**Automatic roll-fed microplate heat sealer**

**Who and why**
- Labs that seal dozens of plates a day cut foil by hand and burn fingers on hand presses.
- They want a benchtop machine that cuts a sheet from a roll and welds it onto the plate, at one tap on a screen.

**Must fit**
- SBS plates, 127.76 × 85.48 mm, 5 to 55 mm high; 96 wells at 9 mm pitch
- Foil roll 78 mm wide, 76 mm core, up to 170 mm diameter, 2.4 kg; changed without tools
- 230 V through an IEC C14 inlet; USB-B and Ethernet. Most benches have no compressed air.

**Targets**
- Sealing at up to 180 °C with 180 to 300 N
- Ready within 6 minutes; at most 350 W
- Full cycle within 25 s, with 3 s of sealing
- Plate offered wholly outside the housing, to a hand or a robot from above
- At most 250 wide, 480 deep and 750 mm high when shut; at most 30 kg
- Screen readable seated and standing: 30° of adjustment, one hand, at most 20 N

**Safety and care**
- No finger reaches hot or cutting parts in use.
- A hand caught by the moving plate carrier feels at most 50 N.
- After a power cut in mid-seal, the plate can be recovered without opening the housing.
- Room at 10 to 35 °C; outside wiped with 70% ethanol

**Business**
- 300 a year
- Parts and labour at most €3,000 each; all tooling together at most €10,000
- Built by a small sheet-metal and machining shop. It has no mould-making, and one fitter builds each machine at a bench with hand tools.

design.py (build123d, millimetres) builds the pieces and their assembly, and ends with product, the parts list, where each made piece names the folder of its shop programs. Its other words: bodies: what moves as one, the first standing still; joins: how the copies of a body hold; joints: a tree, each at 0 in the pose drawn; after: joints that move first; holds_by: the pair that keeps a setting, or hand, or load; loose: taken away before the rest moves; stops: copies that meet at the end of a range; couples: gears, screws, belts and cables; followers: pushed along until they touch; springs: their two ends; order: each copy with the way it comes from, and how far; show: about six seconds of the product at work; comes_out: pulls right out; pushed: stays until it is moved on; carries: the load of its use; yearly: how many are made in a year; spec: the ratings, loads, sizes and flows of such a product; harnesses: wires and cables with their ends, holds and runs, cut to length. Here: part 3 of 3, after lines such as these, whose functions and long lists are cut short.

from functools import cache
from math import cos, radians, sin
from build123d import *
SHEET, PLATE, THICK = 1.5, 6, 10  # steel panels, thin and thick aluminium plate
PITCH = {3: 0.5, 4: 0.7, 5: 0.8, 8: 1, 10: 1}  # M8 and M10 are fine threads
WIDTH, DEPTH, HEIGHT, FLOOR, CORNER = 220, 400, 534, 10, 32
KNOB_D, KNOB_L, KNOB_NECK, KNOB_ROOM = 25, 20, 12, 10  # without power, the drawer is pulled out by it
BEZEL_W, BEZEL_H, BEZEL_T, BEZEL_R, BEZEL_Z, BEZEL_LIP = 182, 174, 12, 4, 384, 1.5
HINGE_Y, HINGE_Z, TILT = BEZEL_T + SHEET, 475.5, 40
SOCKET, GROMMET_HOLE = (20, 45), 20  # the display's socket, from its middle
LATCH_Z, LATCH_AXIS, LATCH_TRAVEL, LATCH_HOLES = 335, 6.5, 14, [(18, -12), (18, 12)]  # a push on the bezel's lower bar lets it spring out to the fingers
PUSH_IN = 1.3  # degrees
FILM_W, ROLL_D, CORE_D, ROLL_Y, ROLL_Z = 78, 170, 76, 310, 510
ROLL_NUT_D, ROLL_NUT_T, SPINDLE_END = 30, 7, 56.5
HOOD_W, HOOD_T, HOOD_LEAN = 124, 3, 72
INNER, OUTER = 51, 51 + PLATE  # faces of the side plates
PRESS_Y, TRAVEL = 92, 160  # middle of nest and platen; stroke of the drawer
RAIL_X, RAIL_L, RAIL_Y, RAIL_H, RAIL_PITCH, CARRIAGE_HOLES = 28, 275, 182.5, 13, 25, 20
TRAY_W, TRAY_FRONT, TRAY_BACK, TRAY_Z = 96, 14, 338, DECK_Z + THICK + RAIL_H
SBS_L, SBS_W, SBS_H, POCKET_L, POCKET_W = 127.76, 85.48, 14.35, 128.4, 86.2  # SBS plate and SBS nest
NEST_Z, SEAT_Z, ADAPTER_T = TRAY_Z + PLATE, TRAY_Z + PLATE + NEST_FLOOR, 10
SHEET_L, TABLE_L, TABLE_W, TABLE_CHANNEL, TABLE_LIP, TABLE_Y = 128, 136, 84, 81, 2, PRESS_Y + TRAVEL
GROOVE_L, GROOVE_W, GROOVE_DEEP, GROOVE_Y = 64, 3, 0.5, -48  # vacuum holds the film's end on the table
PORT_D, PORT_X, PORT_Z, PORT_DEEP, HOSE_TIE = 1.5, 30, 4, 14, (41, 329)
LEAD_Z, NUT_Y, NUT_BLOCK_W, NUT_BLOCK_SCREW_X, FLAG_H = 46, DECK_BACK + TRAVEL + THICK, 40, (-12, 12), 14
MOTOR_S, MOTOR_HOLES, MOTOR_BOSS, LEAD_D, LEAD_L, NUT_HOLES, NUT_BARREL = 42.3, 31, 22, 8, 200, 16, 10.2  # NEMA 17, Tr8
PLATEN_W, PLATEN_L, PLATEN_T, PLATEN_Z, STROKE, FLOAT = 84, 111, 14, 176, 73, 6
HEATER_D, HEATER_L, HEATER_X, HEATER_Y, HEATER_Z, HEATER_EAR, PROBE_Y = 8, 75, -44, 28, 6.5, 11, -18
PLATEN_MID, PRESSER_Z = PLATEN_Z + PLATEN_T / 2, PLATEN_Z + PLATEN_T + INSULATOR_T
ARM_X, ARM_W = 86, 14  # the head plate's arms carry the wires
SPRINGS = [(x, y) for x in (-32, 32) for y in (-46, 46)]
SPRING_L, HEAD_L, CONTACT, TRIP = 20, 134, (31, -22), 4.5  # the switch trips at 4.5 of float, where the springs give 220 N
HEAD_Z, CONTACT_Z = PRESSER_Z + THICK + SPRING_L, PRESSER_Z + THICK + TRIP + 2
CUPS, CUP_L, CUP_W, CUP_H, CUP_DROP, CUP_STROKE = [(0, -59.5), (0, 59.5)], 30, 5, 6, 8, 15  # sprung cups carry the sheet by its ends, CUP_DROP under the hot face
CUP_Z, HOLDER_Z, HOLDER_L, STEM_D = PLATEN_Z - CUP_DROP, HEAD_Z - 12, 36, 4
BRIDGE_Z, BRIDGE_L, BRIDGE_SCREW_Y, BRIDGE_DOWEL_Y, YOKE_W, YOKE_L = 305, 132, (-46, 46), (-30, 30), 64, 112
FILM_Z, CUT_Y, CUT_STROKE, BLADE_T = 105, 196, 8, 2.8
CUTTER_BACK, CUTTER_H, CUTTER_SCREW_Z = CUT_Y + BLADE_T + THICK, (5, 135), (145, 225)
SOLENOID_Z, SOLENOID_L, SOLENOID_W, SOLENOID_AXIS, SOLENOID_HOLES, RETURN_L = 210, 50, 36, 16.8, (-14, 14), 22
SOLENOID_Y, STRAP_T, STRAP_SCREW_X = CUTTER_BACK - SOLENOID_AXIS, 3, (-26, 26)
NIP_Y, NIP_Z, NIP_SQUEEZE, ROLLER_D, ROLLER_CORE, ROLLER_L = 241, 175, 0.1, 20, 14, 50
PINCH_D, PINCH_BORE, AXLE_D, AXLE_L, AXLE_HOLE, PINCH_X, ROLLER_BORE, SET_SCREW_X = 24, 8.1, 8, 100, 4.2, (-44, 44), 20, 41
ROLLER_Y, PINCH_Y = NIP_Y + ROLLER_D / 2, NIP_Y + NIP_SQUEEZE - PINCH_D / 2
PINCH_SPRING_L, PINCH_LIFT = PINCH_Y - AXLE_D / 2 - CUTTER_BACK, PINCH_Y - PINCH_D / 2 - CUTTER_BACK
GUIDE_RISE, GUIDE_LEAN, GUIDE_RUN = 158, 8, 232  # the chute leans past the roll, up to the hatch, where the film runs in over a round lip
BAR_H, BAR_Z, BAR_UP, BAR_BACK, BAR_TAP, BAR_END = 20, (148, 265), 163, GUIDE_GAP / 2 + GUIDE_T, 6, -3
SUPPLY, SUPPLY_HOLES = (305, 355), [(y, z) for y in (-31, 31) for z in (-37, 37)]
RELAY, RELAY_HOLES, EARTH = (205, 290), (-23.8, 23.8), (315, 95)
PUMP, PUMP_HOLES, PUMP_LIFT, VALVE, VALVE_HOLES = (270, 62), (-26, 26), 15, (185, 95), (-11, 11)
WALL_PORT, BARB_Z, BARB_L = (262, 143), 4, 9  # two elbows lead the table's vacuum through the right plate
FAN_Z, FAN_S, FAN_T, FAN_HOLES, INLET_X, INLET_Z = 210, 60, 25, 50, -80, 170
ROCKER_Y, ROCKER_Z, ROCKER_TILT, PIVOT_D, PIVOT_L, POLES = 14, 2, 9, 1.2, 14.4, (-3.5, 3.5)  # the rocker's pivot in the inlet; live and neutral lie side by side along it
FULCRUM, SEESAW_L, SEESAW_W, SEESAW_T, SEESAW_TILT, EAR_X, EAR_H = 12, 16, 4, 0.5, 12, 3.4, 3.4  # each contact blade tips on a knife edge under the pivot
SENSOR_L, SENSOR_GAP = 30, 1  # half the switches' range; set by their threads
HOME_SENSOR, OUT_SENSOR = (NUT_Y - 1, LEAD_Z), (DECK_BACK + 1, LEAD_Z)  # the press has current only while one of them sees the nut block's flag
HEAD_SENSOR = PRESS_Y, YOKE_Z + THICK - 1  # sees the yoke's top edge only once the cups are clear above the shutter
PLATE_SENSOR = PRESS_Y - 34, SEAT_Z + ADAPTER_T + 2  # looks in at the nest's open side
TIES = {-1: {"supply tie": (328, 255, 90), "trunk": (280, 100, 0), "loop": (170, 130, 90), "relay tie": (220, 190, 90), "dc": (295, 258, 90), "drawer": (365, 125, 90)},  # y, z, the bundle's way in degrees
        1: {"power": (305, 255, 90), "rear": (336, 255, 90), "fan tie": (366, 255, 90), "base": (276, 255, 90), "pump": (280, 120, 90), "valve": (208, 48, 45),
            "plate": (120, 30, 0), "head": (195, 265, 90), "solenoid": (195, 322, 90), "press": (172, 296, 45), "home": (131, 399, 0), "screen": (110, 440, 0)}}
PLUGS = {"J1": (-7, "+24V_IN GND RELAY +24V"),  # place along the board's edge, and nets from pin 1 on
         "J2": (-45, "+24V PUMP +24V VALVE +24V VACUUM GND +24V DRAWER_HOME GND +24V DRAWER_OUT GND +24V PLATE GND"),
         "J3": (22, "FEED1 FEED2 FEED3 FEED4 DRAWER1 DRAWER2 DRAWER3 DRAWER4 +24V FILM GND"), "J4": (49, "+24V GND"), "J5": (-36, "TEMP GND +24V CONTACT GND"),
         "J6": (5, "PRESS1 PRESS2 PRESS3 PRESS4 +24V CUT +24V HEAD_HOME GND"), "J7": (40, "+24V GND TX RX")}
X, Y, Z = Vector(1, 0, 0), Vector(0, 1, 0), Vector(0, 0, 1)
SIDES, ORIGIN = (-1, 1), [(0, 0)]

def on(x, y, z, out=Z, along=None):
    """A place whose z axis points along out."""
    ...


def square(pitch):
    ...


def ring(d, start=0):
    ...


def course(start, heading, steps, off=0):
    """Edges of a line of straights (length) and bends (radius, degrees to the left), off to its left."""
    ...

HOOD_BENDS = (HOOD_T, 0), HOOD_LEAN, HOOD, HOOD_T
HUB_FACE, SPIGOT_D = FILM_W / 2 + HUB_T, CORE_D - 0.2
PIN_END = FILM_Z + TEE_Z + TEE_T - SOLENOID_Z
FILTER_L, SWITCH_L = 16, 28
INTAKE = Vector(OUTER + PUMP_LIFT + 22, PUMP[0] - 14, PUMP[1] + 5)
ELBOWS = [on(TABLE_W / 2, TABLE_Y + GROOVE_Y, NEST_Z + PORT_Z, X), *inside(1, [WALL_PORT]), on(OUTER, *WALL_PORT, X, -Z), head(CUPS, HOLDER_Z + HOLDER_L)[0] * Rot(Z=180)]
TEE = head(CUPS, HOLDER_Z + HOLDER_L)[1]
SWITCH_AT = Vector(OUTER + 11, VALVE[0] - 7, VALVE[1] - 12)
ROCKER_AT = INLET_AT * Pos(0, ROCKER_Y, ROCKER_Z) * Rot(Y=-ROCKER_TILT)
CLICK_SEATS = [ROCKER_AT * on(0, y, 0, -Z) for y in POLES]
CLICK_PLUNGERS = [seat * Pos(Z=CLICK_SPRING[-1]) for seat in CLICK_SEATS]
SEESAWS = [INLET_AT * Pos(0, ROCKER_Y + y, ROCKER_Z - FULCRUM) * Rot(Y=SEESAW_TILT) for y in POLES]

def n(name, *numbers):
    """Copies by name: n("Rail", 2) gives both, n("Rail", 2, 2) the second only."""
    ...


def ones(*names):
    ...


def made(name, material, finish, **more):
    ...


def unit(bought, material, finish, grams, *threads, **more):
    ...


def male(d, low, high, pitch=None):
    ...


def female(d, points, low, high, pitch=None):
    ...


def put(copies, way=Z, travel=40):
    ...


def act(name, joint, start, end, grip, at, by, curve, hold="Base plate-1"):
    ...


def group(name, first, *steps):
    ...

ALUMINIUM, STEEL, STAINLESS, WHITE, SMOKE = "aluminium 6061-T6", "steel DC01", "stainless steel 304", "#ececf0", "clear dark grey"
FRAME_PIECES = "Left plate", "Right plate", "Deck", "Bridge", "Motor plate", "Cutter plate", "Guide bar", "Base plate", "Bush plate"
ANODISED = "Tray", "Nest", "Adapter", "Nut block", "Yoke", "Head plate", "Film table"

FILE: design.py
# The set screw, shoulder screws, the solenoid's pin and the screws of drawer and cross head go in with threadlocker, vacuum fittings with thread sealant
SCREWS = {"ISO4762": {"Frame screw": "M4x16", "Knob screw": "M4x16", "Rail screw": "M3x8", "Nest screw": "M3x10", "Bracket screw": "M4x8", "Motor screw": "M3x14", "Nut screw": "M3x14",
                      "Bush screw": "M4x10", "Rod screw": "M5x20", "Heater screw": "M3x6", "Cut-out screw": "M3x6", "Earth screw": "M4x6", "Solenoid screw": "M4x6", "Strap screw": "M4x12",
                      "Feed screw": "M3x10", "Supply screw": "M3x8", "Relay screw": "M4x8", "Pump screw": "M4x6", "Valve screw": "M3x8", "Bush plate screw": "M3x12"},
          "ISO7380": {"Foot screw": "M4x8", "Door screw": "M3x6", "Guide screw": "M3x10", "Lug screw": "M4x8", "Well screw": "M3x8", "Guard screw": "M3x8", "Hinge screw": "M3x8",
                      "Fan screw": "M4x35", "Board screw": "M3x6", "Shutter screw": "M3x8", "Latch screw": "M3x8"},
          "ISO10642": {"Base screw": "M3x12", "Carriage screw": "M3x12", "Block screw": "M4x16", "Cover screw": "M3x8"},
          "ISO4026": {"Roller screw": "M3x5"}, "ISO2338": {"Dowel pin": "6x16", "Stop pin": "6x14", "Cross pin": "3x24"},
          "TAPPING": {"Rear screw": "2.9x9.5", "Back screw": "2.9x9.5", "Leaf screw": "2.9x13"},
          "ISO10511": {"Fan nut": "M4"}, "ISO4032": {"Mount nut": "M4"}, "ISO4035": {"Sensor nut": "M8x1", "Holder nut": "M8x1"}, "INSERT": {"Door insert": "M3x4"}, "CLINCH": {"Clinch nut": "M3"},
          "DIN6799": {"E-clip": "7", "Plunger clip": "10"}, "NYLON": {"Blade washer": "M5"}, "DIN137": {"Wave washer": "M4"}, "ISO7089": {"Bush plate washer": "M3"}}
DRAWER_MOTOR, PRESS_MOTOR = "lead screw stepper motor 17 x 40, Tr8 x 8, 200 long, 1.7 A, tapped nut", "lead screw stepper motor 17 x 48, Tr8 x 2, 200 long, 1.5 A winding, 260 N, slotted end, tapped nut"
FEED_MOTOR, RAIL = "stepper motor NEMA 17, 34 long, 5 mm D shaft, 0.26 N m, 1 A, with socket", "miniature linear guide, size 12, rail 275, long carriage, 3.7 kN"
SOLENOID, HINGE = "push solenoid 24 V, 20 W, frame 50 x 36 x 31, M4 pin, without spring", "torque hinge 30 x 34, 0.45 N m, for M3"
LATCH, CUP_HOLDER = "screw-on push latch 54 x 34, 14 mm travel, 8 to 10 N, plain tip", "spring plunger for a suction cup, M8 x 1, 15 mm stroke, 1 to 2 N, non-rotating, M3 port"
INLET = "IEC appliance inlet with two-pole switch and 3.15 A fuse, C14, 10 A, snap-in, linked inside, rocker 25 N mm, plunger springs wire 0.3, free length 7.5, 1.1 N/mm"
FAN = "axial fan 60 x 60 x 25, 24 V, 2 W, 38 m3/h"
MOTOR_THREADS = female(3, square(MOTOR_HOLES), 0, -4.5)
NUT_THREADS = female(LEAD_D, ORIGIN, -5, 10, 2) + female(3, ring(NUT_HOLES), -3.5, 0)
DRAWER_LEAD, PRESS_LEAD = 8, 2
FEED_AMPS, DRAWER_AMPS, PRESS_AMPS = 1, 0.5, 1.5  # set on the drivers; the drawer's is low, so that the door stalls at about 40 N, and goes back if no switch is reached
DRAWER_TURN, PRESS_TURN = TRAVEL / DRAWER_LEAD * 360, STROKE / PRESS_LEAD * 360
# The sealing stroke: the cups reach the plate, the platen reaches it, the platen lies on it with its whole force
SEALING = [{"press motor": (CUP_Z - SEAT_Z - ADAPTER_T - SBS_H + drop) / PRESS_LEAD * 360, "cup 1": drop, "cup 2": drop, "float": max(0, drop - CUP_DROP)} for drop in (0, CUP_DROP, CUP_DROP + TRIP)]
PRESS_FORCE = 220  # of the motor's 260 N
ROLL_RIM, HOOD_LOW = [FILM_W / 2, ROLL_Y, ROLL_Z + ROLL_D / 2 - 10], HEIGHT + course(*HOOD_BENDS[:3], HOOD_T)[-1].bounding_box().min.Y
FEED_TURN = SHEET_L / (ROLLER_D * 3.1416) * 360
CUT_TURN = (TABLE_Y + SHEET_L / 2 - CUT_Y) / DRAWER_LEAD * 360  # the sheet lies centred on the film table


def end(copy, by, at, out, **more):
    return {"on": copy, "by": by, "at": at, "out": out, **more}


def ties(side, *names, face=OUTER + 3):
    """Cable ties through pairs of holes in a side plate."""
    return {name: {"tie": "Left plate-1" if side < 0 else "Right plate-1", "at": [side * face, y, z], "along": Y.rotate(Axis.X, way)} for name, (y, z, way) in TIES[side].items() if name in names}


def arm(side):
    return {"arm": {"tie": "Head plate-1", "at": [side * (ARM_X + 2.5), PRESS_Y, HEAD_Z + THICK / 2], "along": Y}}


def loom(name, ref, loads, holds, runs, after="@screen"):
    """A harness from one plug of the board; loads: end, number of wires, size and amps, in the order of the plug's pins."""
    pins = [(f"{key}.{k}", k, size, amps) for key, (_, count, size, amps) in loads.items() for k in range(1, count + 1)]
    wires = [[net, f"board.{pin}", to, f"{size} {'red' if net[0] == '+' else 'black' if net == 'GND' else ('green', 'blue', 'yellow', 'white')[k - 1]}", amps]
             for pin, (net, (to, k, size, amps)) in enumerate(zip(PLUGS[ref][1].split(), pins), 1)]
    return {"name": name, "after": after, "ends": {"board": {"board": "Control board-1", "ref": ref, "keyed": "by its length"}, **{key: load[0] for key, load in loads.items()}},
            "holds": holds, "runs": runs, "wires": wires}


def motor(copy, at, out, row, amps):
    return end(copy, "JST PH 4", at, out, row=row), 4, "AWG24", round(0.7 * amps, 1)  # rms


def sensor(copy, at, out, size="AWG26"):
    return end(copy, "lead", at, out), 3, size, 0.02


def pair(copy, at, out, amps):
    return end(copy, "lead", at, out), 2, "AWG24", amps


def hose(name, a, b, *way, **holds):
    return {"name": name, "after": "@screen", "ends": {"a": a, "b": b}, "holds": holds, "runs": [["a", *way, "b"]], "cables": [{"kind": "silicone hose", "d": 4, "from": "a", "to": "b"}]}


def barb(copy, place, way=1):
    tip = place * on(way * BARB_L, 0, BARB_Z, X * way)
    return end(copy, "fitting", tip.position, tip.z_axis.direction)


def port(y, z, out):
    """A barb of the valve."""
    return end("Vacuum valve-1", "fitting", [OUTER + 11, VALVE[0] + y, VALVE[1] + z], out)


def forks(z):
    """Two terminals of the relay."""
    return end("Solid state relay-1", "fork M4", [-OUTER - 14, RELAY[0], RELAY[1] + z], Z * z / abs(z), row=-X,
               pins={pin: [-OUTER - 14, RELAY[0] + y, RELAY[1] + z] for pin, y in (("1", 14), ("2", -14))})


def ferrules(y, row):
    """Terminals of the supply."""
    return end("Power supply-1", "ferrule", [-OUTER - 10, SUPPLY[0] + y, SUPPLY[1] - 47.5], -Z, row=row, pitch=9.5)


SOCKET_OUT, WALL = MOTOR_S / 2 + 6, INNER - 2.5
LIVE, NEUTRAL, EARTHED = (f"0.75 mm2 PTFE {colour}" for colour in ("brown", "blue", "green-yellow"))
HEAD_PLUG, FLAG_X = [-OUTER - 9, 215, 75], TRAY_W / 2 + SENSOR_GAP + SENSOR_L
HARNESSES = [
    {"name": "Mains", "after": "@rear",
     "ends": {"inlet": end("Mains inlet-1", "spade 4.8", [INLET_X, DEPTH - 32, INLET_Z], -Y, row=X, pitch=8), "supply": ferrules(23.5, -Y), "relay": forks(-24),
              "stud": end("Earth screw-2", "ring M4", [-OUTER, *EARTH], Z, row=-X), "socket": end("Left plate-1", "Mini-Fit 3", HEAD_PLUG, Y, row=Z, mates="Heater.plug")},
     "holds": {**ties(-1, "supply tie", "trunk", "relay tie"), "fork": {"at": [INLET_X, 325, INLET_Z], "along": -Y}},
     "runs": [["inlet", 32, "fork", 95, "trunk", 65, "socket"], ["fork", 95, "supply tie", 50, "supply"], ["fork", 75, "stud"], ["trunk", 125, "relay tie", 75, "relay"]],
     "wires": [["L", "inlet.1", "supply.1", LIVE, 0.3], ["L", "inlet.1", "relay.1", LIVE, 1.1], ["L switched", "relay.2", "socket.1", LIVE, 1.1],
               ["N", "inlet.3", "supply.2", NEUTRAL, 0.3], ["N", "inlet.3", "socket.3", NEUTRAL, 1.1],
               ["PE", "inlet.2", "stud.1", EARTHED], ["PE", "inlet.2", "supply.3", EARTHED], ["PE", "stud.1", "socket.2", EARTHED]]},
    {"name": "Heater", "after": "@rear",  # its ends on the platen are fitted while the head is built
     "ends": {"plug": end("Left plate-1", "Mini-Fit 3", HEAD_PLUG, -Y, row=Z, mates="Mains.socket"),
              "platen": end("Earth screw-1", "ring M4", [-PLATEN_W / 2, PRESS_Y, PLATEN_MID], -Y, row=-X),
              "cutout": end("Thermal cut-out-1", "flag 6.3", [0, PRESS_Y, PLATEN_Z + PLATEN_T + 22], -X, row=Y, pitch=12),  # fully insulated flags
              **{f"heater{k}": end(f"Heater-{k}", "lead", [HEATER_X, PRESS_Y + s * HEATER_Y, PLATEN_Z + HEATER_Z], -X) for k, s in enumerate(SIDES, 1)}},
     "holds": {**ties(-1, "loop"), **arm(-1)},
     "runs": [["plug", 75, "loop"], {"via": ["loop", 200, [-88, 168, 235], "arm"], "cover": "braid"}, ["arm", 95, [-80, 62, 200], "heater1"],
              ["arm", 130, [-78, 68, 205], [-72, 104, 190], "heater2"], ["arm", 95, [-75, 68, 200], "platen"], ["arm", 110, [-70, 70, 220], "cutout"]],
     "wires": [["L switched", "plug.1", "cutout.1", LIVE, 1.1], ["L safe", "cutout.2", "heater1.1", LIVE, 0.55], ["L safe", "cutout.2", "heater2.1", LIVE, 0.55],
               ["N", "plug.3", "heater1.2", NEUTRAL, 0.55], ["N", "plug.3", "heater2.2", NEUTRAL, 0.55], ["PE", "plug.2", "platen.1", EARTHED]]},
    loom("Power", "J1", {"supply": (ferrules(-0.25, Y), 2, "AWG20", 2.1), "relay": (forks(24), 2, "AWG20", 0.02)}, {**ties(1, "power"), **ties(-1, "dc")},
         [["board", 40, "power", 195, [40, 305, 215], [-40, 302, 215], "dc", 49, "supply"], ["dc", 165, [-66, 248, 300], [-70, 235, 345], "relay"]]),
    loom("Base", "J2", {"vacuum pump": pair("Vacuum pump-1", [OUTER + PUMP_LIFT + 16, PUMP[0], PUMP[1] + 45], Z, 0.2),
                        "vacuum valve": pair("Vacuum valve-1", [OUTER + 10, VALVE[0], VALVE[1] - 18], -Z, 0.1), "vacuum switch": sensor("Vacuum switch-1", SWITCH_AT - Y * SWITCH_L, -Y),
                        "drawer home": sensor("Proximity switch-1", [FLAG_X, *HOME_SENSOR], X), "drawer out": sensor("Proximity switch-3", [FLAG_X, *OUT_SENSOR], X),
                        "plate sensor": sensor("Light sensor-1", [INNER + SENSOR_L, *PLATE_SENSOR], X)}, ties(1, "base", "pump", "valve", "plate"),
         [["board", 41, "base", 140, "pump", 110, "valve", 100, "plate", 125, [90, 75, 70], "plate sensor"], ["base", 160, "vacuum pump"], ["pump", 105, "drawer home"],
          ["valve", 50, "vacuum valve"], ["valve", 70, "drawer out"], ["plate", 80, "vacuum switch"]]),
    loom("Rear", "J3", {"feed motor": motor("Feed motor-1", [OUTER + 29.5, ROLLER_Y, NIP_Z + SOCKET_OUT], Z, Y, FEED_AMPS),
                        "drawer motor": motor("Drawer motor-1", [-SOCKET_OUT, TRAY_BACK + THICK + 35.5, LEAD_Z], -X, Z, DRAWER_AMPS),
                        "film sensor": sensor("Light sensor-2", [0, NIP_Y + BAR_BACK + SENSOR_L, BAR_Z[1]], Y)},
         {**ties(1, "rear"), **ties(-1, "drawer", face=WALL), "fork": {"at": [35, 335, 205], "along": -X - Z}},
         [["board", 41, "rear", 65, [58, 336, 222], "fork", 135, "drawer", 105, "drawer motor"], ["rear", 120, [85, 300, 235], "feed motor"], ["fork", 105, "film sensor"]]),
    loom("Fan", "J4", {"fan": pair("Fan-1", [FAN_S / 2, DEPTH - 20, FAN_Z + 15], X, 0.1)}, ties(1, "fan tie"), [["board", 41, "fan tie", 80, [54, 394, 225], "fan"]], after="@rear"),
    loom("Head", "J5", {"probe": (end("Temperature sensor-1", "lead", [PLATEN_W / 2 + 8, PRESS_Y + PROBE_Y, PLATEN_MID], X), 2, "AWG26 PTFE", 0.01),
                        "contact": sensor("Contact switch-1", [CONTACT[0], PRESS_Y + CONTACT[1], CONTACT_Z + SENSOR_L], Z, "AWG26 PTFE")}, {**ties(1, "head"), **arm(1)},
         [["board", 85, "head", 170, [92, 168, 210], "arm", 85, [82, 66, 205], "probe"], ["arm", 100, [60, 76, 262], "contact"]]),
    loom("Press", "J6", {"press motor": motor("Press motor-1", [SOCKET_OUT, PRESS_Y, BRIDGE_Z - 43.5], X, Y, PRESS_AMPS), "coil": pair("Solenoid-1", [SOLENOID_W / 2, SOLENOID_Y, SOLENOID_Z + 15], X, 0.85),
                         "head home": sensor("Proximity switch-2", [YOKE_W / 2 + SENSOR_GAP + SENSOR_L, *HEAD_SENSOR], X)}, {**ties(1, "home", "press"), **ties(1, "solenoid", face=WALL)},
         [["board", 90, [54, 198, 362], "solenoid", 115, [40, 192, 270], "coil"], ["board", 105, "press", 115, [64, 120, 275], "press motor"], ["board", 115, "home", 50, "head home"]]),
    loom("Screen", "J7", {"display": (end("Touch screen-1", "JST XH 4", [SOCKET[0], BEZEL_T, BEZEL_Z + SOCKET[1]], Y, row=X), 4, "AWG24", 0.2)}, ties(1, "screen", face=WALL),
         [["board", 140, [54, 185, 420], "screen", 144, "display"]]),
    hose("Cup hose", barb("Vacuum elbow-4", ELBOWS[3]), barb("Vacuum tee-1", TEE, -1), 160, [-35, PRESS_Y, 257]),
    hose("Head hose", barb("Vacuum tee-1", TEE), port(0, 25, Z), 215, [68, 160, 250], [72, 195, 200]),
    hose("Drawer hose", barb("Vacuum elbow-1", ELBOWS[0]), barb("Vacuum elbow-2", ELBOWS[1]), 116, "tie", 210, [46, 384, 118],
         tie={"tie": "Tray-1", "at": [TABLE_W / 2 + BARB_Z, HOSE_TIE[1], NEST_Z + 2.5], "along": Y}),
    hose("Wall hose", barb("Vacuum elbow-3", ELBOWS[2]), port(14, 12, Y), 80),
    hose("Pump hose", port(14, -12, Y), end("Membrane filter-1", "fitting", INTAKE - Y * FILTER_L, -Y), 56),
]

product = {
    "name": "Automatic microplate heat sealer",
    "yearly": 300,
    "pieces": {
        **{k: v for name in FRAME_PIECES for k, v in made(name, ALUMINIUM, "aluminium").items()},
        **{k: v for name in ANODISED for k, v in made(name, ALUMINIUM, "anodised aluminium").items()},
        **{k: v for name in ("Fascia", "Fascia rib", "Top panel", "Rear panel", "Panel lug") for k, v in made(name, STEEL, f"{WHITE} paint").items()},
        **{k: v for name in ("Side cover", "Cover block", "Door") for k, v in made(name, "ABS V0", f"{WHITE} plastic").items()},
        **{k: v for name in ("Cover arch", "Cover cheek") for k, v in made(name, "PET", SMOKE).items()},  # PETG sheet: it bends hot, takes glue and stands ethanol
        **{k: v for name in ("Press spring", "Return spring", "Blade spring", "Pinch spring", "Drag spring") for k, v in made(name, "spring steel", "steel").items()},
        **made("Cover tab", "PET", "clear"), **made("Bezel", "ABS V0", "#a4a8ae plastic"), **made("Screen back", "aluminium 5052-H32", "aluminium"),
        **{k: v for name in ("Door bracket", "Finger guard", "Shutter", "Solenoid strap") for k, v in made(name, STEEL, "zinc steel").items()},
        **made("Screen well", STEEL, "dark grey paint"), **made("Blade holder", "stainless steel 303", "stainless steel"),
        **made("Platen", ALUMINIUM, "dark grey paint"), **made("Insulator", "mica sheet", "#b9a878 plastic"),
        **made("Pressing plate", ALUMINIUM, "aluminium"), **made("Guide rod", "hardened shaft steel", "steel"), **made("Stop sleeve", "PA6", "white plastic"),
        **made("Fixed blade", "stainless steel 420", "stainless steel"), **made("Moving blade", "stainless steel 420", "stainless steel"),
        **made("Roller core", "stainless steel 303", "stainless steel"), **made("Roller sleeve", "rubber EPDM", "black rubber"),
        **made("Pinch roller", "acetal (POM)", "white plastic"), **made("Pinch axle", "stainless steel 303", "stainless steel"),
        **made("Front guide", STAINLESS, "stainless steel"), **made("Rear guide", STAINLESS, "stainless steel"),
        **made("Spindle", "stainless steel 303", "stainless steel"), **made("Roll hub", "acetal (POM)", "light grey plastic"),
        **made("Control board", "FR4", "green"),
        **{name: {"bought": f"{standard} {size}"} for standard, sizes in SCREWS.items() for name, size in sizes.items()},
        "Drawer motor": unit(DRAWER_MOTOR, "steel", "black paint", 290, MOTOR_THREADS),
        "Drawer lead screw": unit(DRAWER_MOTOR, STAINLESS, "stainless steel", 67, male(LEAD_D, 3, LEAD_L, 2)),
        "Drawer nut": unit(DRAWER_MOTOR, "brass", "brass", 14, NUT_THREADS),
        "Press motor": unit(PRESS_MOTOR, "steel", "black paint", 364, MOTOR_THREADS),
        "Press lead screw": unit(PRESS_MOTOR, STAINLESS, "stainless steel", 67, male(LEAD_D, 3, LEAD_L, 2)),
        "Press nut": unit(PRESS_MOTOR, "brass", "brass", 14, NUT_THREADS),
        "Feed motor": unit(FEED_MOTOR, "steel", "black paint", 220, MOTOR_THREADS),
        "Feed motor shaft": unit(FEED_MOTOR, "steel", "steel", 5),
        "Rail": unit(RAIL, "bearing steel", "ground steel", 195),
        "Carriage": unit(RAIL, "bearing steel", "ground steel", 54, female(3, square(CARRIAGE_HOLES), RAIL_H, RAIL_H - 3.5)),
        "Ball bush": unit("linear ball bush 10 x 19 x 55, long, flanged, 588 N", "bearing steel", "steel", 98),
        "Roller bush": unit("flanged plain bush 6 x 8 x 6, flange 12, plastic", "acetal (POM)", "dark grey plastic", 0.3),
        "Platen screw": {"bought": "ISO4762 M4x25", "material": STAINLESS, "finish": "stainless steel"},  # A2 passes a third of the heat that steel would
        "Hanger screw": unit("shoulder screw 6 x 30, M5, ISO 7379, 12.9", "steel", "blackened steel", 10, male(5, -9.5, 0)),
        "Blade guide screw": unit("shoulder screw 5 x 10, M4, 12.9", "steel", "blackened steel", 4, male(4, -8, 0)),
        "Pinch guide screw": unit("shoulder screw 4 x 25, M3, 12.9", "steel", "blackened steel", 4, male(3, -7, 0)),
        "Spring sleeve": unit("round spacer 6.2 x 8 x 14, brass", "brass", "brass", 2),
        "Guide spacer": unit("round spacer M3 x 2, bore 3.2, outside 6, nylon", "PA6", "white plastic", 0.05),
        "Cover post": unit("brass standoff M3 x 50, male-female", "brass", "brass", 11, male(3, -6, 0), female(3, ORIGIN, 50, 44)),
        "Board post": unit("brass standoff M3 x 8, male-female", "brass", "brass", 2, male(3, -6, 0), female(3, ORIGIN, 8, 2)),
        "Roll nut": unit("flat knurled nut M10 x 1, 30 x 7", "aluminium", "black anodised aluminium", 12, female(10, ORIGIN, 0, ROLL_NUT_T)),
        **{f"{name} lock washer": unit(f"serrated lock washer M{m}, DIN 6798 A", "spring steel", "zinc steel", 0.1)
           for name, m in (("Earth", 4), ("Lug", 4), ("Pump", 4), ("Solenoid", 4), ("Motor", 3), ("Heater", 3))},  # at the lugs they earth the panels through their coat
        "Membrane filter": unit("hydrophobic PTFE membrane filter 12, push-on, barb for 2.5 hose", "PP", "white plastic", 1),
        "Foot": unit("screw-on rubber foot 20 x 10 with steel washer, for M4", "rubber", "black rubber", 3),
        "Door knob": unit("round knob 25 x 20, neck 12, with M4 tapped brass insert", "PA6", "black plastic", 8, female(4, ORIGIN, 0, 8)),
        "Rubber mount": unit("rubber buffer 15 x 15, M4, stud 10 long and tapped hole", "rubber", "black rubber", 7.6, male(4, -10, 0), female(4, ORIGIN, PUMP_LIFT, PUMP_LIFT - 4)),
        "Grommet": unit("rubber grommet, hole 20, bore 15, for 1.5 sheet", "rubber", "black rubber", 1.9, flexible=True),
        "Solenoid": unit(SOLENOID, "steel", "zinc steel", 207, [{"male": False, "d": 4, "pitch": PITCH[4], "from": [0, SOLENOID_AXIS, z], "to": [0, SOLENOID_AXIS - 2.5, z]} for z in SOLENOID_HOLES]),
        "Solenoid plunger": unit(SOLENOID, "steel", "steel", 52, male(4, PIN_END, PIN_END + 14)),
        "Hinge fixed leaf": unit(HINGE, "zinc", "black paint", 16), "Hinge moving leaf": unit(HINGE, "zinc", "black paint", 12),
        "Push latch": unit(LATCH, "acetal (POM)", "grey plastic", 12), "Latch plunger": unit(LATCH, "acetal (POM)", "grey plastic", 2),
        "Touch screen": unit("7.5 inch 4:3 capacitive touch display, picture 152 x 114, cover glass 173 x 146, serial, 24 V 4 W", "glass", "#dfe8f2 plastic", 320),
        "Heater": unit("cartridge heater 8 x 75 with mounting flange, 230 V 120 W", STAINLESS, "stainless steel", 19),
        "Thermal cut-out": unit("ceramic bimetal disc thermostat, 230 C, opens when hot and stays open, manual reset, 10 A, thermal cut-out", "ceramic", "white ceramic", 7),
        "Temperature sensor": unit("Pt1000 temperature sensor, screw-in M4, 260 C", STAINLESS, "stainless steel", 4, male(4, -7, 0)),
        **{f"Vacuum {name}": unit(f"miniature swivel {name} M3, barbed for 2.5 hose", "brass", "nickel", 1.2, male(3, -2.5, 0)) for name in ("elbow", "tee")},
        "Cup holder": unit(CUP_HOLDER, "brass", "nickel", 11, male(8, 0, HOLDER_L), female(3, ORIGIN, HOLDER_L, HOLDER_L - 4)), "Cup stem": unit(CUP_HOLDER, STAINLESS, "stainless steel", 4),
        "Suction cup": unit("flat oval suction cup 30 x 5, high-temperature silicone, 250 C", "silicone", "white rubber", 0.8),
        "Vacuum switch": unit("miniature vacuum switch M5, set to 20 kPa, NPN, 24 V", "brass", "nickel", 10, male(5, -4, 0)),
        "Vacuum pump": unit("oil-free diaphragm vacuum pump 24 V 5 W, 50 kPa", "steel", "dark grey plastic", 75),

        "Vacuum valve": unit("miniature direct-acting 4/2 solenoid valve 24 V 2 W, with gauge port", "steel", "zinc steel", 30,  # off, the table sucks and the cups are vented; on, the other way round
                             [{"male": False, "d": 5, "pitch": PITCH[5], "from": [-7, -12, 11], "to": [-2, -12, 11]}]),
        "Proximity switch": unit("inductive proximity switch M8 x 30, flush, 2 mm on all metals, NPN, 24 V", "brass", "nickel", 10, male(8, 0, SENSOR_L)),
        "Contact switch": unit("high-temperature inductive proximity switch M8 x 30, 140 C, flush, 2 mm on aluminium, NPN, 24 V", STAINLESS, "stainless steel", 10, male(8, 0, SENSOR_L)),
        "Light sensor": unit("diffuse photoelectric sensor M8 x 30, NPN, 24 V", "brass", "nickel", 10, male(8, 0, SENSOR_L)),
        "Power supply": unit("caged switching power supply 230 V to 24 V, 50 W, 99 x 82 x 30, with terminal cover", "aluminium", "aluminium", 230, female(3, SUPPLY_HOLES, 0, 2.5)),
        "Solid state relay": unit("panel solid state relay 230 V 10 A, zero crossing, 24 V DC control", "PBT-GF30 V0", "white plastic", 103),
        "Mains inlet": unit(INLET, "PA6 V0", "black plastic", 28), "Mains rocker": unit(INLET, "PC V0", "red plastic", 1.5),
        "Rocker spring": unit(INLET, "spring steel", "steel", 0.04), "Rocker plunger": unit(INLET, "PA6 V0", "white plastic", 0.03), "Contact blade": unit(INLET, "brass", "silver", 0.4),
        "Fan": unit(FAN, "PBT-GF30 V0", "black plastic", 45), "Fan rotor": unit(FAN, "PBT-GF30 V0", "black plastic", 15),
        "Film roll": unit("heat-sealing foil roll, 78 wide, 76 core", "aluminium", "aluminium", 2400, prop=True),
        "Microplate": unit("96-well microplate, SBS", "PP medical", "white plastic", 45, prop=True),
    },
    "bodies": {
        "frame": ones("Base plate"),
        "drawer": ones("Tray", "Nest", "Shutter", "Film table", "Vacuum elbow", "Door bracket", "Door", "Door knob", "Knob screw", "Nut block", "Drawer nut") + n("Rail", 2) + n("Rail screw", 10) + n("Nest screw", 8)
        + n("Shutter screw", 2) + n("Bracket screw", 2) + n("Door insert", 4) + n("Door screw", 4) + n("Block screw", 2) + n("Nut screw", 4),
        "drawer screw": ones("Drawer lead screw"), "adapter": ones("Adapter"), "plate": ones("Microplate"),
        "head": ones("Yoke", "Press nut", "Head plate", "Contact switch", "Vacuum tee") + n("Guide rod", 2) + n("Stop sleeve", 2) + n("Rod screw", 4) + n("Nut screw", 5, 8)
        + n("Cup holder", 2) + n("Holder nut", 2) + ["Vacuum elbow-4", "Sensor nut-5"],
        **{f"cup {k}": [f"Cup stem-{k}", f"Suction cup-{k}"] for k in (1, 2)},
        "press screw": ones("Press lead screw"),
        "platen": ones("Platen", "Pressing plate", "Thermal cut-out", "Temperature sensor", "Earth lock washer", "Earth screw") + n("Platen screw", 4) + n("Wave washer", 4)
        + n("Insulator", 2) + n("Heater", 2) + n("Heater lock washer", 2) + n("Heater screw", 2) + n("Cut-out screw", 2) + n("Hanger screw", 4) + n("Spring sleeve", 4),
        "blade": ones("Moving blade", "Blade holder", "Solenoid plunger", "Plunger clip"),
        "roller": ones("Roller core", "Roller sleeve", "Roller screw", "Feed motor shaft"),
        "axle": ones("Pinch axle") + n("E-clip", 2), "pinch roller": ones("Pinch roller"),
        "spindle": ones("Spindle", "Cross pin", "Drag spring"), "roll": ones("Film roll") + n("Roll hub", 2), "roll nut": ones("Roll nut"),
        "roll cover": ones("Cover arch") + n("Cover cheek", 2) + n("Cover tab", 2),
        "screen": ones("Bezel", "Touch screen", "Screen back") + n("Hinge moving leaf", 2) + n("Leaf screw", 4) + n("Back screw", 2),
        "latch": ones("Latch plunger"), "rocker": ones("Mains rocker"), "fan": ones("Fan rotor"),
        **{f"click {k}": [f"Rocker plunger-{k}"] for k in (1, 2)}, **{f"pole {k}": [f"Contact blade-{k}"] for k in (1, 2)},
    },
    "joins": [*[[lug, panel, "weld"] for panel, lugs in (("Fascia-1", n("Panel lug", 6) + n("Fascia rib", 2)), ("Top panel-1", n("Panel lug", 7, 10)), ("Rear panel-1", n("Panel lug", 11, 14))) for lug in lugs],  # spot and stitch welds
              *[[pin, plate, "press"] for pin, plate in zip(n("Dowel pin", 12), ones("Deck", "Deck", "Motor plate", "Motor plate", "Bridge", "Bridge") * 2)],
              ["Stop pin-1", "Left plate-1", "press"], ["Stop pin-2", "Right plate-1", "press"], ["Cross pin-1", "Spindle-1", "press"],
              *[[f"Suction cup-{k}", f"Cup stem-{k}", "press"] for k in (1, 2)],
              *[[f"Cover block-{k}", f"Side cover-{(k + 1) // 2}", "glue"] for k in range(1, 5)],
              *[[f"Cover cheek-{k}", other, "glue"] for k in (1, 2) for other in ("Cover arch-1", f"Cover tab-{k}")],
              *[[insert, "Door-1", "press"] for insert in n("Door insert", 4)],  # knurled, and melted in
              *[[nut, "Screen well-1", "press"] for nut in n("Clinch nut", 4)],
              *[[clip, "Pinch axle-1", "snap"] for clip in n("E-clip", 2)], ["Plunger clip-1", "Solenoid plunger-1", "snap"],
              ["Roller sleeve-1", "Roller core-1", "glue"], ["Roller bush-1", "Bush plate-1", "press"], ["Mains inlet-1", "Rear panel-1", "snap"], ["Grommet-1", "Screen well-1", "snap"],
              ["Membrane filter-1", "Vacuum pump-1", "press"]],  # pushed over the pump's barb by hand
    "joints": [
        {"name": "drawer motor", "type": "hinge", "on": "frame", "moves": "drawer screw", "at": [0, NUT_Y, LEAD_Z], "axis": Y, "range": [0, DRAWER_TURN]},
        {"name": "drawer", "type": "slide", "on": "frame", "moves": "drawer", "at": [0, PRESS_Y, TRAY_Z], "axis": -Y, "range": [0, TRAVEL]},
        {"name": "plate", "type": "slide", "on": "drawer", "moves": "plate", "at": [0, PRESS_Y, SEAT_Z + ADAPTER_T], "axis": Z, "range": [0, 40], "loose": True, "after": {"drawer motor": DRAWER_TURN, "drawer": TRAVEL}},
        {"name": "adapter", "type": "slide", "on": "drawer", "moves": "adapter", "at": [0, PRESS_Y, SEAT_Z], "axis": Z, "range": [0, 20], "loose": True, "after": {"drawer motor": DRAWER_TURN, "drawer": TRAVEL, "plate": 40}},
        # With the drawer out, the cups go down to the film table behind the shut shutter; with the drawer in, the head stops on the plate
        {"name": "press motor", "type": "hinge", "on": "frame", "moves": "press screw", "at": [0, PRESS_Y, BRIDGE_Z], "axis": Z, "range": [0, PRESS_TURN], "after": {"drawer motor": DRAWER_TURN}},
        {"name": "head", "type": "slide", "on": "frame", "moves": "head", "at": [0, PRESS_Y, BRIDGE_Z], "axis": -Z, "range": [0, STROKE]},
        {"name": "float", "type": "slide", "on": "head", "moves": "platen", "at": [0, PRESS_Y, HEAD_Z], "axis": Z, "range": [0, FLOAT]},
        *[{"name": f"cup {k}", "type": "slide", "on": "head", "moves": f"cup {k}", "at": [x, PRESS_Y + y, HOLDER_Z], "axis": Z, "range": [0, CUP_STROKE]} for k, (x, y) in enumerate(CUPS, 1)],
        {"name": "cut", "type": "slide", "on": "frame", "moves": "blade", "at": [0, CUT_Y, FILM_Z], "axis": -Z, "range": [0, CUT_STROKE]},
        {"name": "feed", "type": "hinge", "on": "frame", "moves": "roller", "at": [0, ROLLER_Y, NIP_Z], "axis": X},
        {"name": "nip", "type": "slide", "on": "frame", "moves": "axle", "at": [0, PINCH_Y, NIP_Z], "axis": -Y, "range": [0, PINCH_LIFT]},
        {"name": "pinch", "type": "hinge", "on": "axle", "moves": "pinch roller", "at": [0, PINCH_Y, NIP_Z], "axis": -X},
        {"name": "cover", "type": "slide", "on": "frame", "moves": "roll cover", "at": [0, ROLL_Y, HEIGHT], "axis": Z, "range": [0, 200], "loose": True},
        {"name": "spindle", "type": "slide", "on": "frame", "moves": "spindle", "at": [0, ROLL_Y, ROLL_Z], "axis": Z, "range": [0, 120], "loose": True, "after": {"cover": 200}},
        {"name": "roll", "type": "hinge", "on": "spindle", "moves": "roll", "at": [0, ROLL_Y, ROLL_Z], "axis": X, "holds_by": ["Drag spring-1", "Roll hub-2"]},
        {"name": "roll nut", "type": "screw", "on": "spindle", "moves": "roll nut", "at": [0, ROLL_Y, ROLL_Z], "axis": X, "pitch": PITCH[10], "range": [0, 8 * 360], "comes_out": True, "after": {"cover": 200, "spindle": 120}},
        {"name": "tilt", "type": "hinge", "on": "frame", "moves": "screen", "at": [0, HINGE_Y, HINGE_Z], "axis": -X, "range": [-PUSH_IN, TILT], "holds_by": ["Hinge fixed leaf-1", "Hinge moving leaf-1"]},
        {"name": "latch", "type": "slide", "on": "frame", "moves": "latch", "at": [OUTER + LATCH_AXIS, HINGE_Y, LATCH_Z], "axis": -Y, "range": [-4, LATCH_TRAVEL]},
        {"name": "mains switch", "type": "hinge", "on": "frame", "moves": "rocker", "at": ROCKER_AT.position, "axis": Z, "range": [0, 2 * ROCKER_TILT]},
        *[{"name": f"pole {k}", "type": "hinge", "on": "frame", "moves": f"pole {k}", "at": p.position, "axis": -Z, "range": [0, 2 * SEESAW_TILT]} for k, p in enumerate(SEESAWS, 1)],
        *[{"name": f"click {k}", "type": "slide", "on": "rocker", "moves": f"click {k}", "at": p.position, "axis": p.z_axis.direction, "range": [-1, 0.5]} for k, p in enumerate(CLICK_PLUNGERS, 1)],
        {"name": "fan", "type": "hinge", "on": "frame", "moves": "fan", "at": [0, DEPTH, FAN_Z], "axis": Y},
    ],
    "couples": [{"follows": "drawer", "drive": "drawer motor", "ratio": DRAWER_LEAD / 360, "starts": 4, "between": ["Drawer nut-1", "Drawer lead screw-1"]},
                {"follows": "head", "drive": "press motor", "ratio": PRESS_LEAD / 360, "between": ["Press nut-1", "Press lead screw-1"]},
                {"follows": "pinch", "drive": "feed", "friction": True, "between": ["Pinch roller-1", "Roller sleeve-1"]}],
    "followers": [{"joint": "latch", "between": ["Latch plunger-1", "Screen back-1"], "toward": 1},
                  *[{"joint": f"pole {k}", "between": [f"Contact blade-{k}", "Mains rocker-1"], "pushed": True} for k in (1, 2)],
                  *[{"joint": f"click {k}", "between": [f"Rocker plunger-{k}", f"Contact blade-{k}"], "toward": 1} for k in (1, 2)],
                  *[{"joint": f"cup {k}", "between": [f"Suction cup-{k}", "Film table-1"], "toward": -1} for k in (1, 2)]],
    "stops": [{"joint": "drawer", "at": 0, "between": ["Tray-1", "Motor plate-1"]}, {"joint": "drawer", "at": TRAVEL, "between": ["Nut block-1", "Deck-1"]},
              {"joint": "head", "at": 0, "between": ["Stop sleeve-1", "Ball bush-1"]}, {"joint": "head", "at": STROKE, "between": ["Yoke-1", "Ball bush-1"]},
              {"joint": "float", "at": 0, "between": ["Hanger screw-1", "Head plate-1"]}, {"joint": "float", "at": FLOAT, "between": ["Spring sleeve-1", "Head plate-1"]},
              {"joint": "cut", "at": 0, "between": ["Moving blade-1", "Blade guide screw-1"]}, {"joint": "cut", "at": CUT_STROKE, "between": ["Moving blade-1", "Blade guide screw-1"]},
              {"joint": "nip", "at": 0, "between": ["Pinch roller-1", "Roller sleeve-1"]}, {"joint": "nip", "at": PINCH_LIFT, "between": ["Pinch roller-1", "Cutter plate-1"]},
              {"joint": "tilt", "at": -PUSH_IN, "between": ["Screen back-1", "Screen well-1"]}, {"joint": "tilt", "at": TILT, "between": ["Bezel-1", "Fascia-1"]},
              *[{"joint": "mains switch", "at": turn, "between": ["Mains rocker-1", "Mains inlet-1"]} for turn in (0, 2 * ROCKER_TILT)],
              *[{"joint": f"pole {k}", "at": turn, "between": [f"Contact blade-{k}", "Mains inlet-1"]} for k in (1, 2) for turn in (0, 2 * SEESAW_TILT)]],
    "springs": [*[{"copy": f"Press spring-{k}", "from": ["platen", [x, PRESS_Y + y, HEAD_Z - SPRING_L]], "to": ["head", [x, PRESS_Y + y, HEAD_Z]]} for k, (x, y) in enumerate(SPRINGS, 1)],
                *[{"copy": f"Pinch spring-{k}", "from": ["frame", [x, CUTTER_BACK, NIP_Z]], "to": ["axle", [x, CUTTER_BACK + PINCH_SPRING_L, NIP_Z]]} for k, x in enumerate(PINCH_X, 1)],
                *[{"copy": f"Rocker spring-{k}", "from": ["rocker", a.position], "to": [f"click {k}", b.position]} for k, (a, b) in enumerate(zip(CLICK_SEATS, CLICK_PLUNGERS), 1)],
                {"copy": "Return spring-1", "from": ["frame", [0, SOLENOID_Y, SOLENOID_Z + SOLENOID_L / 2]], "to": ["blade", [0, SOLENOID_Y, SOLENOID_Z + SOLENOID_L / 2 + RETURN_L]]}],
    "order": [
        group("door", ones("Door"), put(n("Door insert", 4), Y), put("Door bracket-1", Y), put(n("Door screw", 4), Y), put("Door knob-1", -Y), put("Knob screw-1", Y)),
        group("drawer", ones("Tray"), put(n("Rail", 2) + n("Carriage", 2), -Z), put(n("Rail screw", 10), -Z), put("Nut block-1", -Z), put(n("Block screw", 2)),
              put(ones("Nest", "Film table")), put("Vacuum elbow-1", X), put(n("Nest screw", 8), -Z),
              put("@door", -Y, 60), put(n("Bracket screw", 2), -Z), put("Deck-1", -Z), put(n("Carriage screw", 8), -Z),
              put("Adapter-1"), put("Microplate-1")),  # the user sets these two in last, with the drawer out
        group("drawer drive", ones("Motor plate"), put(ones("Drawer motor", "Drawer lead screw", "Drawer nut"), Y, 220), put(n("Motor lock washer", 4), -Y), put(n("Motor screw", 4), -Y)),
        group("platen", ones("Platen"), put(n("Heater", 2), -X, 90), put(n("Heater lock washer", 2), -X), put(n("Heater screw", 2), -X), put("Thermal cut-out-1"), put(n("Cut-out screw", 2)),
              put("Temperature sensor-1", X), put("Earth lock washer-1", -X), put("Earth screw-1", -X), put(n("Insulator", 2)), put("Pressing plate-1"),
              put(n("Wave washer", 4)), put(n("Platen screw", 4)), put(n("Spring sleeve", 4)), put(n("Press spring", 4))),
        group("cross head", ones("Head plate"), put(n("Cup holder", 2) + n("Cup stem", 2), Z, 90), put(n("Holder nut", 2)), put(["Vacuum elbow-4", "Vacuum tee-1"]), put(n("Suction cup", 2), -Z),
              put(n("Guide rod", 2)), put(n("Rod screw", 2), -Z), put(n("Stop sleeve", 2), Z, 170), put("Contact switch-1"), put("Sensor nut-5")),
        group("head", ["@platen"], put("@cross head", Z, 70), put(n("Hanger screw", 4), Z, 50)),
        group("press", ones("Bridge"), put(n("Ball bush", 2), Z, 70), put(n("Bush screw", 8)), put(ones("Press motor", "Press lead screw", "Press nut"), -Z, 220), put(n("Motor lock washer", 5, 8)),
              put(n("Motor screw", 5, 8)), put("@head", -Z, 160), put("Yoke-1", Z, 130), put(n("Rod screw", 3, 4)), put(n("Nut screw", 5, 8))),
        group("solenoid", ones("Solenoid strap"), put(ones("Solenoid", "Solenoid plunger"), -Y), put(n("Solenoid lock washer", 2), Y), put(n("Solenoid screw", 2), Y),
              put("Return spring-1"), put("Plunger clip-1", X), put("Blade holder-1", -Z)),
        group("pinch", ones("Pinch axle"), put("Pinch roller-1", X, 90), put(n("E-clip", 2), Z)),
        group("cutter", ones("Cutter plate"), put("Fixed blade-1", -Y), put("@solenoid", Z, 100), put(n("Strap screw", 2), Y), put("Moving blade-1", -Y), put(n("Blade washer", 2), -Y), put(n("Blade spring", 2), -Y),
              put(n("Blade guide screw", 2), -Y), put(n("Pinch spring", 2), Y), put("@pinch", Y), put(n("Pinch guide screw", 2), Y)),
        group("chute", ones("Rear guide"), put(n("Guide bar", 3), Y), put(n("Guide spacer", 6), -Y), put("Front guide-1", -Y), put(n("Guide screw", 4), -Y), put(n("Guide screw", 5, 6), -Y.rotate(Axis.X, GUIDE_LEAN)),
              put("Light sensor-2", Y), put("Sensor nut-6", Y)),
        group("bush", ones("Bush plate"), put("Roller bush-1", -X)),
        group("roller", ones("Roller core"), put("Roller sleeve-1", X, 90)),
        group("right side", ones("Right plate"), put(ones("Feed motor", "Feed motor shaft"), X), put(n("Motor lock washer", 9, 12), -X), put(n("Feed screw", 4), -X),
              put(n("Rubber mount", 2), X), put(n("Pump lock washer", 2), -X), put(n("Mount nut", 2), -X), put("Vacuum elbow-2", -X), put("Vacuum elbow-3", X), put("Stop pin-2", X)),
        group("fascia", ones("Fascia"), put(n("Panel lug", 4) + n("Fascia rib", 2), Y), put(n("Panel lug", 5, 6), -Z)),
        group("top", ones("Top panel"), put(n("Panel lug", 7, 10), -Z)),
        group("rear", ones("Rear panel"), put(n("Panel lug", 11, 14), -Y), put(ones("Mains inlet", "Mains rocker") + n("Rocker spring", 2) + n("Rocker plunger", 2) + n("Contact blade", 2), Y), put(ones("Fan", "Fan rotor"), -Y), put(n("Fan screw", 4), Y), put(n("Fan nut", 4), -Y)),
        group("screen", ones("Bezel"), put("Touch screen-1", Y), put("Screen back-1", Y), put(n("Back screw", 2), Y), put(n("Hinge fixed leaf", 2) + n("Hinge moving leaf", 2), Y), put(n("Leaf screw", 4), Y)),
        group("well", ones("Screen well"), put(n("Clinch nut", 4), Y), put("Grommet-1", -Y)),
        *[group(f"side {k}", [f"Side cover-{k}"], put(n("Cover block", 2 * k - 1, 2 * k), -X * s)) for k, s in enumerate(SIDES, 1)],
        group("roll", ones("Spindle"), put("Cross pin-1", -Z), put("Roll hub-1", X, 120), put("Film roll-1", X, 120), put("Roll hub-2", X), put("Drag spring-1", X), put("Roll nut-1", X)),
        group("roll cover", ones("Cover arch"), put("Cover tab-1", -X), put("Cover cheek-1", -X), put("Cover tab-2", X), put("Cover cheek-2", X)),
        {"put": ones("Base plate")}, put(n("Foot", 4), -Z), put(n("Foot screw", 4), -Z), put("Left plate-1"), put(n("Base screw", 3), -Z), put("Stop pin-1", -X),
        put("Power supply-1", -X), put(n("Supply screw", 4), X), put("Solid state relay-1", -X), put(n("Relay screw", 2), -X), put("Earth lock washer-2", -X), put("Earth screw-2", -X),
        put("@drawer", X, 160), put(n("Frame screw", 2), -X), put("@drawer drive", Y, 220), put(n("Frame screw", 3, 4), -X), put(n("Nut screw", 4), -Y),
        put("@roller", X, 130), {"put": ["@chute"], "path": [-Y * 8, X * 120]}, put(n("Frame screw", 5, 7), -X),
        {"put": ["@cutter"], "path": [-Y * 8, X * 120]}, put(n("Frame screw", 8, 9), -X), put("Shutter-1", X, 120), put(n("Shutter screw", 2)),
        put("@press", X, 160), put(n("Frame screw", 10, 11), -X), put(n("Dowel pin", 6), -X),
        put("@right side", X, 60), put(n("Dowel pin", 7, 12), X), put(n("Frame screw", 12, 22), X), put(n("Base screw", 4, 6), -Z), put("Roller screw-1", Y),
        put("@bush", -X), put(n("Bush plate washer", 2), -X), put(n("Bush plate screw", 2), -X),
        put(n("Proximity switch", 3) + ones("Light sensor"), X), put(n("Sensor nut", 4), X),
        put(n("Board post", 4), X), put("Control board-1", X), put(n("Board screw", 4), X),
        put(ones("Vacuum pump", "Vacuum valve"), X), put(n("Pump lock washer", 3, 4), X), put(n("Pump screw", 2) + n("Valve screw", 2), X), put(ones("Membrane filter", "Vacuum switch"), -Y, 20),
        put("Finger guard-1", Z, 200), put(n("Guard screw", 4), -Y), put(ones("Push latch", "Latch plunger"), X), put(n("Latch screw", 2), X),
        put("@well", -Y), put(n("Well screw", 4), -Y), put("@screen", -Y), put(n("Hinge screw", 4), -Y),
        put("@fascia", -Y, 60), put("@rear", Y, 60), put("@top"),
        *[put(n(name, 14)[k::2], X * s) for name in ("Lug lock washer", "Lug screw") for k, s in enumerate(SIDES)],
        put(n("Cover post", 2), -X), put(n("Cover post", 3, 4), X),
        put("@side 1", -X), put("@side 2", X), put(n("Cover screw", 2), -X), put(n("Cover screw", 3, 4), X), put(n("Rear screw", 4), Y),
        put("@roll", Z, 120), put("@roll cover", Z, 120),
    ],
    "show": [{"move": {"tilt": -1}, "seconds": 0.15}, {"move": {"drawer motor": CUT_TURN, "feed": FEED_TURN, "roll": FEED_TURN * ROLLER_D / ROLL_D, "tilt": 25}, "seconds": 1.2},
             {"move": {"cut": CUT_STROKE}, "seconds": 0.2}, {"move": {"cut": 0, "drawer motor": DRAWER_TURN}, "seconds": 0.4},
             {"move": {"press motor": PRESS_TURN}, "seconds": 0.7}, {"move": {"press motor": 0}, "seconds": 0.7}, {"move": {"drawer motor": 0}, "seconds": 1.3},
             {"move": SEALING[0], "seconds": 0.6}, *[{"move": SEALING[k], "seconds": 0.15} for k in (1, 2, 1, 0)], {"move": {"press motor": 0, "tilt": 0}, "seconds": 0.6}],
    "harnesses": HARNESSES,
    "carries": [{"on": ["Nest-1"], "newtons": PRESS_FORCE}],
    "spec": {
        "size": [WIDTH, 433 + KNOB_L, 678], "grams": 23500, "volts": 230, "watts": 300, "hot": {"Platen-1": 200, "Heater-1": 230, "Heater-2": 230},
        "mates": [["Nest-1", "SBS nest"], ["Microplate-1", "SBS plate"], ["Microplate-1", "wells 96"], ["Adapter-1", "pitch 9"]], "wetted": ["Microplate-1"], "meets": ["water", "ethanol"], "range_c": [10, 35],
        "work": [{"drive": "press motor", "by": "motor", "out": "head", "travel": STROKE, "newtons": PRESS_FORCE, "rated": 390},
                 {"drive": "drawer motor", "by": "motor", "out": "drawer", "travel": TRAVEL, "newtons": 20, "rated": 90}],  # rated: N mm, at the currents set
        "flows": [{"of": "air", "bar": 0.5, "in": [PORT_X, TABLE_Y + GROOVE_Y, NEST_Z + THICK - TABLE_LIP - 1], "out": (ELBOWS[0] * Pos(BARB_L - 1, 0, BARB_Z)).position, "bore": 1.2},
                  {"of": "air", "bar": 0.5, "in": [0, PRESS_Y + CUPS[0][1], CUP_Z + 2], "out": (ELBOWS[3] * Pos(BARB_L - 1, 0, BARB_Z)).position, "bore": 1.2}],  # 0.5 bar below the room's pressure
        "loads": [{"on": "Nest-1", "newtons": PRESS_FORCE, "way": -Z}, {"on": "Platen-1", "newtons": PRESS_FORCE, "way": Z}],
        "acts": [
            act("switch on", "mains switch", 0, 2 * ROCKER_TILT, "Mains rocker-1", [INLET_X - 5, DEPTH + 5.4, INLET_Z + ROCKER_Y],
                n("Rocker spring", 2) + [[f"Rocker plunger-{k}", f"Contact blade-{k}"] for k in (1, 2)], [[0, 5], [7, 4], [11, -1.5], [2 * ROCKER_TILT, -2.5]]),
            act("lift roll cover", "cover", 0, 200, "Cover arch-1", [0, DEPTH + 12, HOOD_LOW], [], [[0, 4], [200, 4]]),
            act("lift roll", "spindle", 0, 120, "Film roll-1", ROLL_RIM, [], [[0, 27], [120, 27]]),
            act("unscrew roll nut", "roll nut", 0, 8 * 360, "Roll nut-1", [HUB_FACE + 4, ROLL_Y, ROLL_Z + ROLL_NUT_D / 2], ["seat on the spindle's shoulder"], [[0, 300], [30, 60], [8 * 360, 5]], hold="Spindle-1"),
            act("unwind film", "roll", 0, 45, "Film roll-1", ROLL_RIM, [["Drag spring-1", "Roll hub-2"], ["Roll hub-1", "Spindle-1"], ["Roll hub-2", "Spindle-1"]],
                [[0, 90], [5, 70], [45, 70]]),  # with the roll cover lifted off
            act("push screen to release it", "tilt", 0, -1, "Bezel-1", [0, 0, BEZEL_Z - BEZEL_H / 2 + 10], ["friction of the bought torque hinges", "the bought push latch"], [[0, 12], [-1, 14]]),
            act("tilt screen", "tilt", 6, TILT, "Bezel-1", [0, 1, BEZEL_Z - BEZEL_H / 2], ["friction of the bought torque hinges"], [[6, 5.5], [TILT, 7]]),
            act("push screen back", "tilt", TILT, 0, "Bezel-1", [0, 0, BEZEL_Z - BEZEL_H / 2 + 10], ["friction of the bought torque hinges", "the bought push latch"], [[TILT, 3.3], [6, 5], [5.5, 11.5], [0, 13.5]]),
            act("lift adapter", "adapter", 0, 20, "Adapter-1", [SBS_W / 2, PRESS_Y, SEAT_Z + ADAPTER_T - 2], [], [[0, 2.3], [20, 2.3]]),
            act("plate in nest", "plate", 40, 0, "Microplate-1", [SBS_W / 2 - 2, PRESS_Y, SEAT_Z + ADAPTER_T + 8], [], [[40, -0.4], [1, -0.4], [0, 1]]),
        ],
    },
}
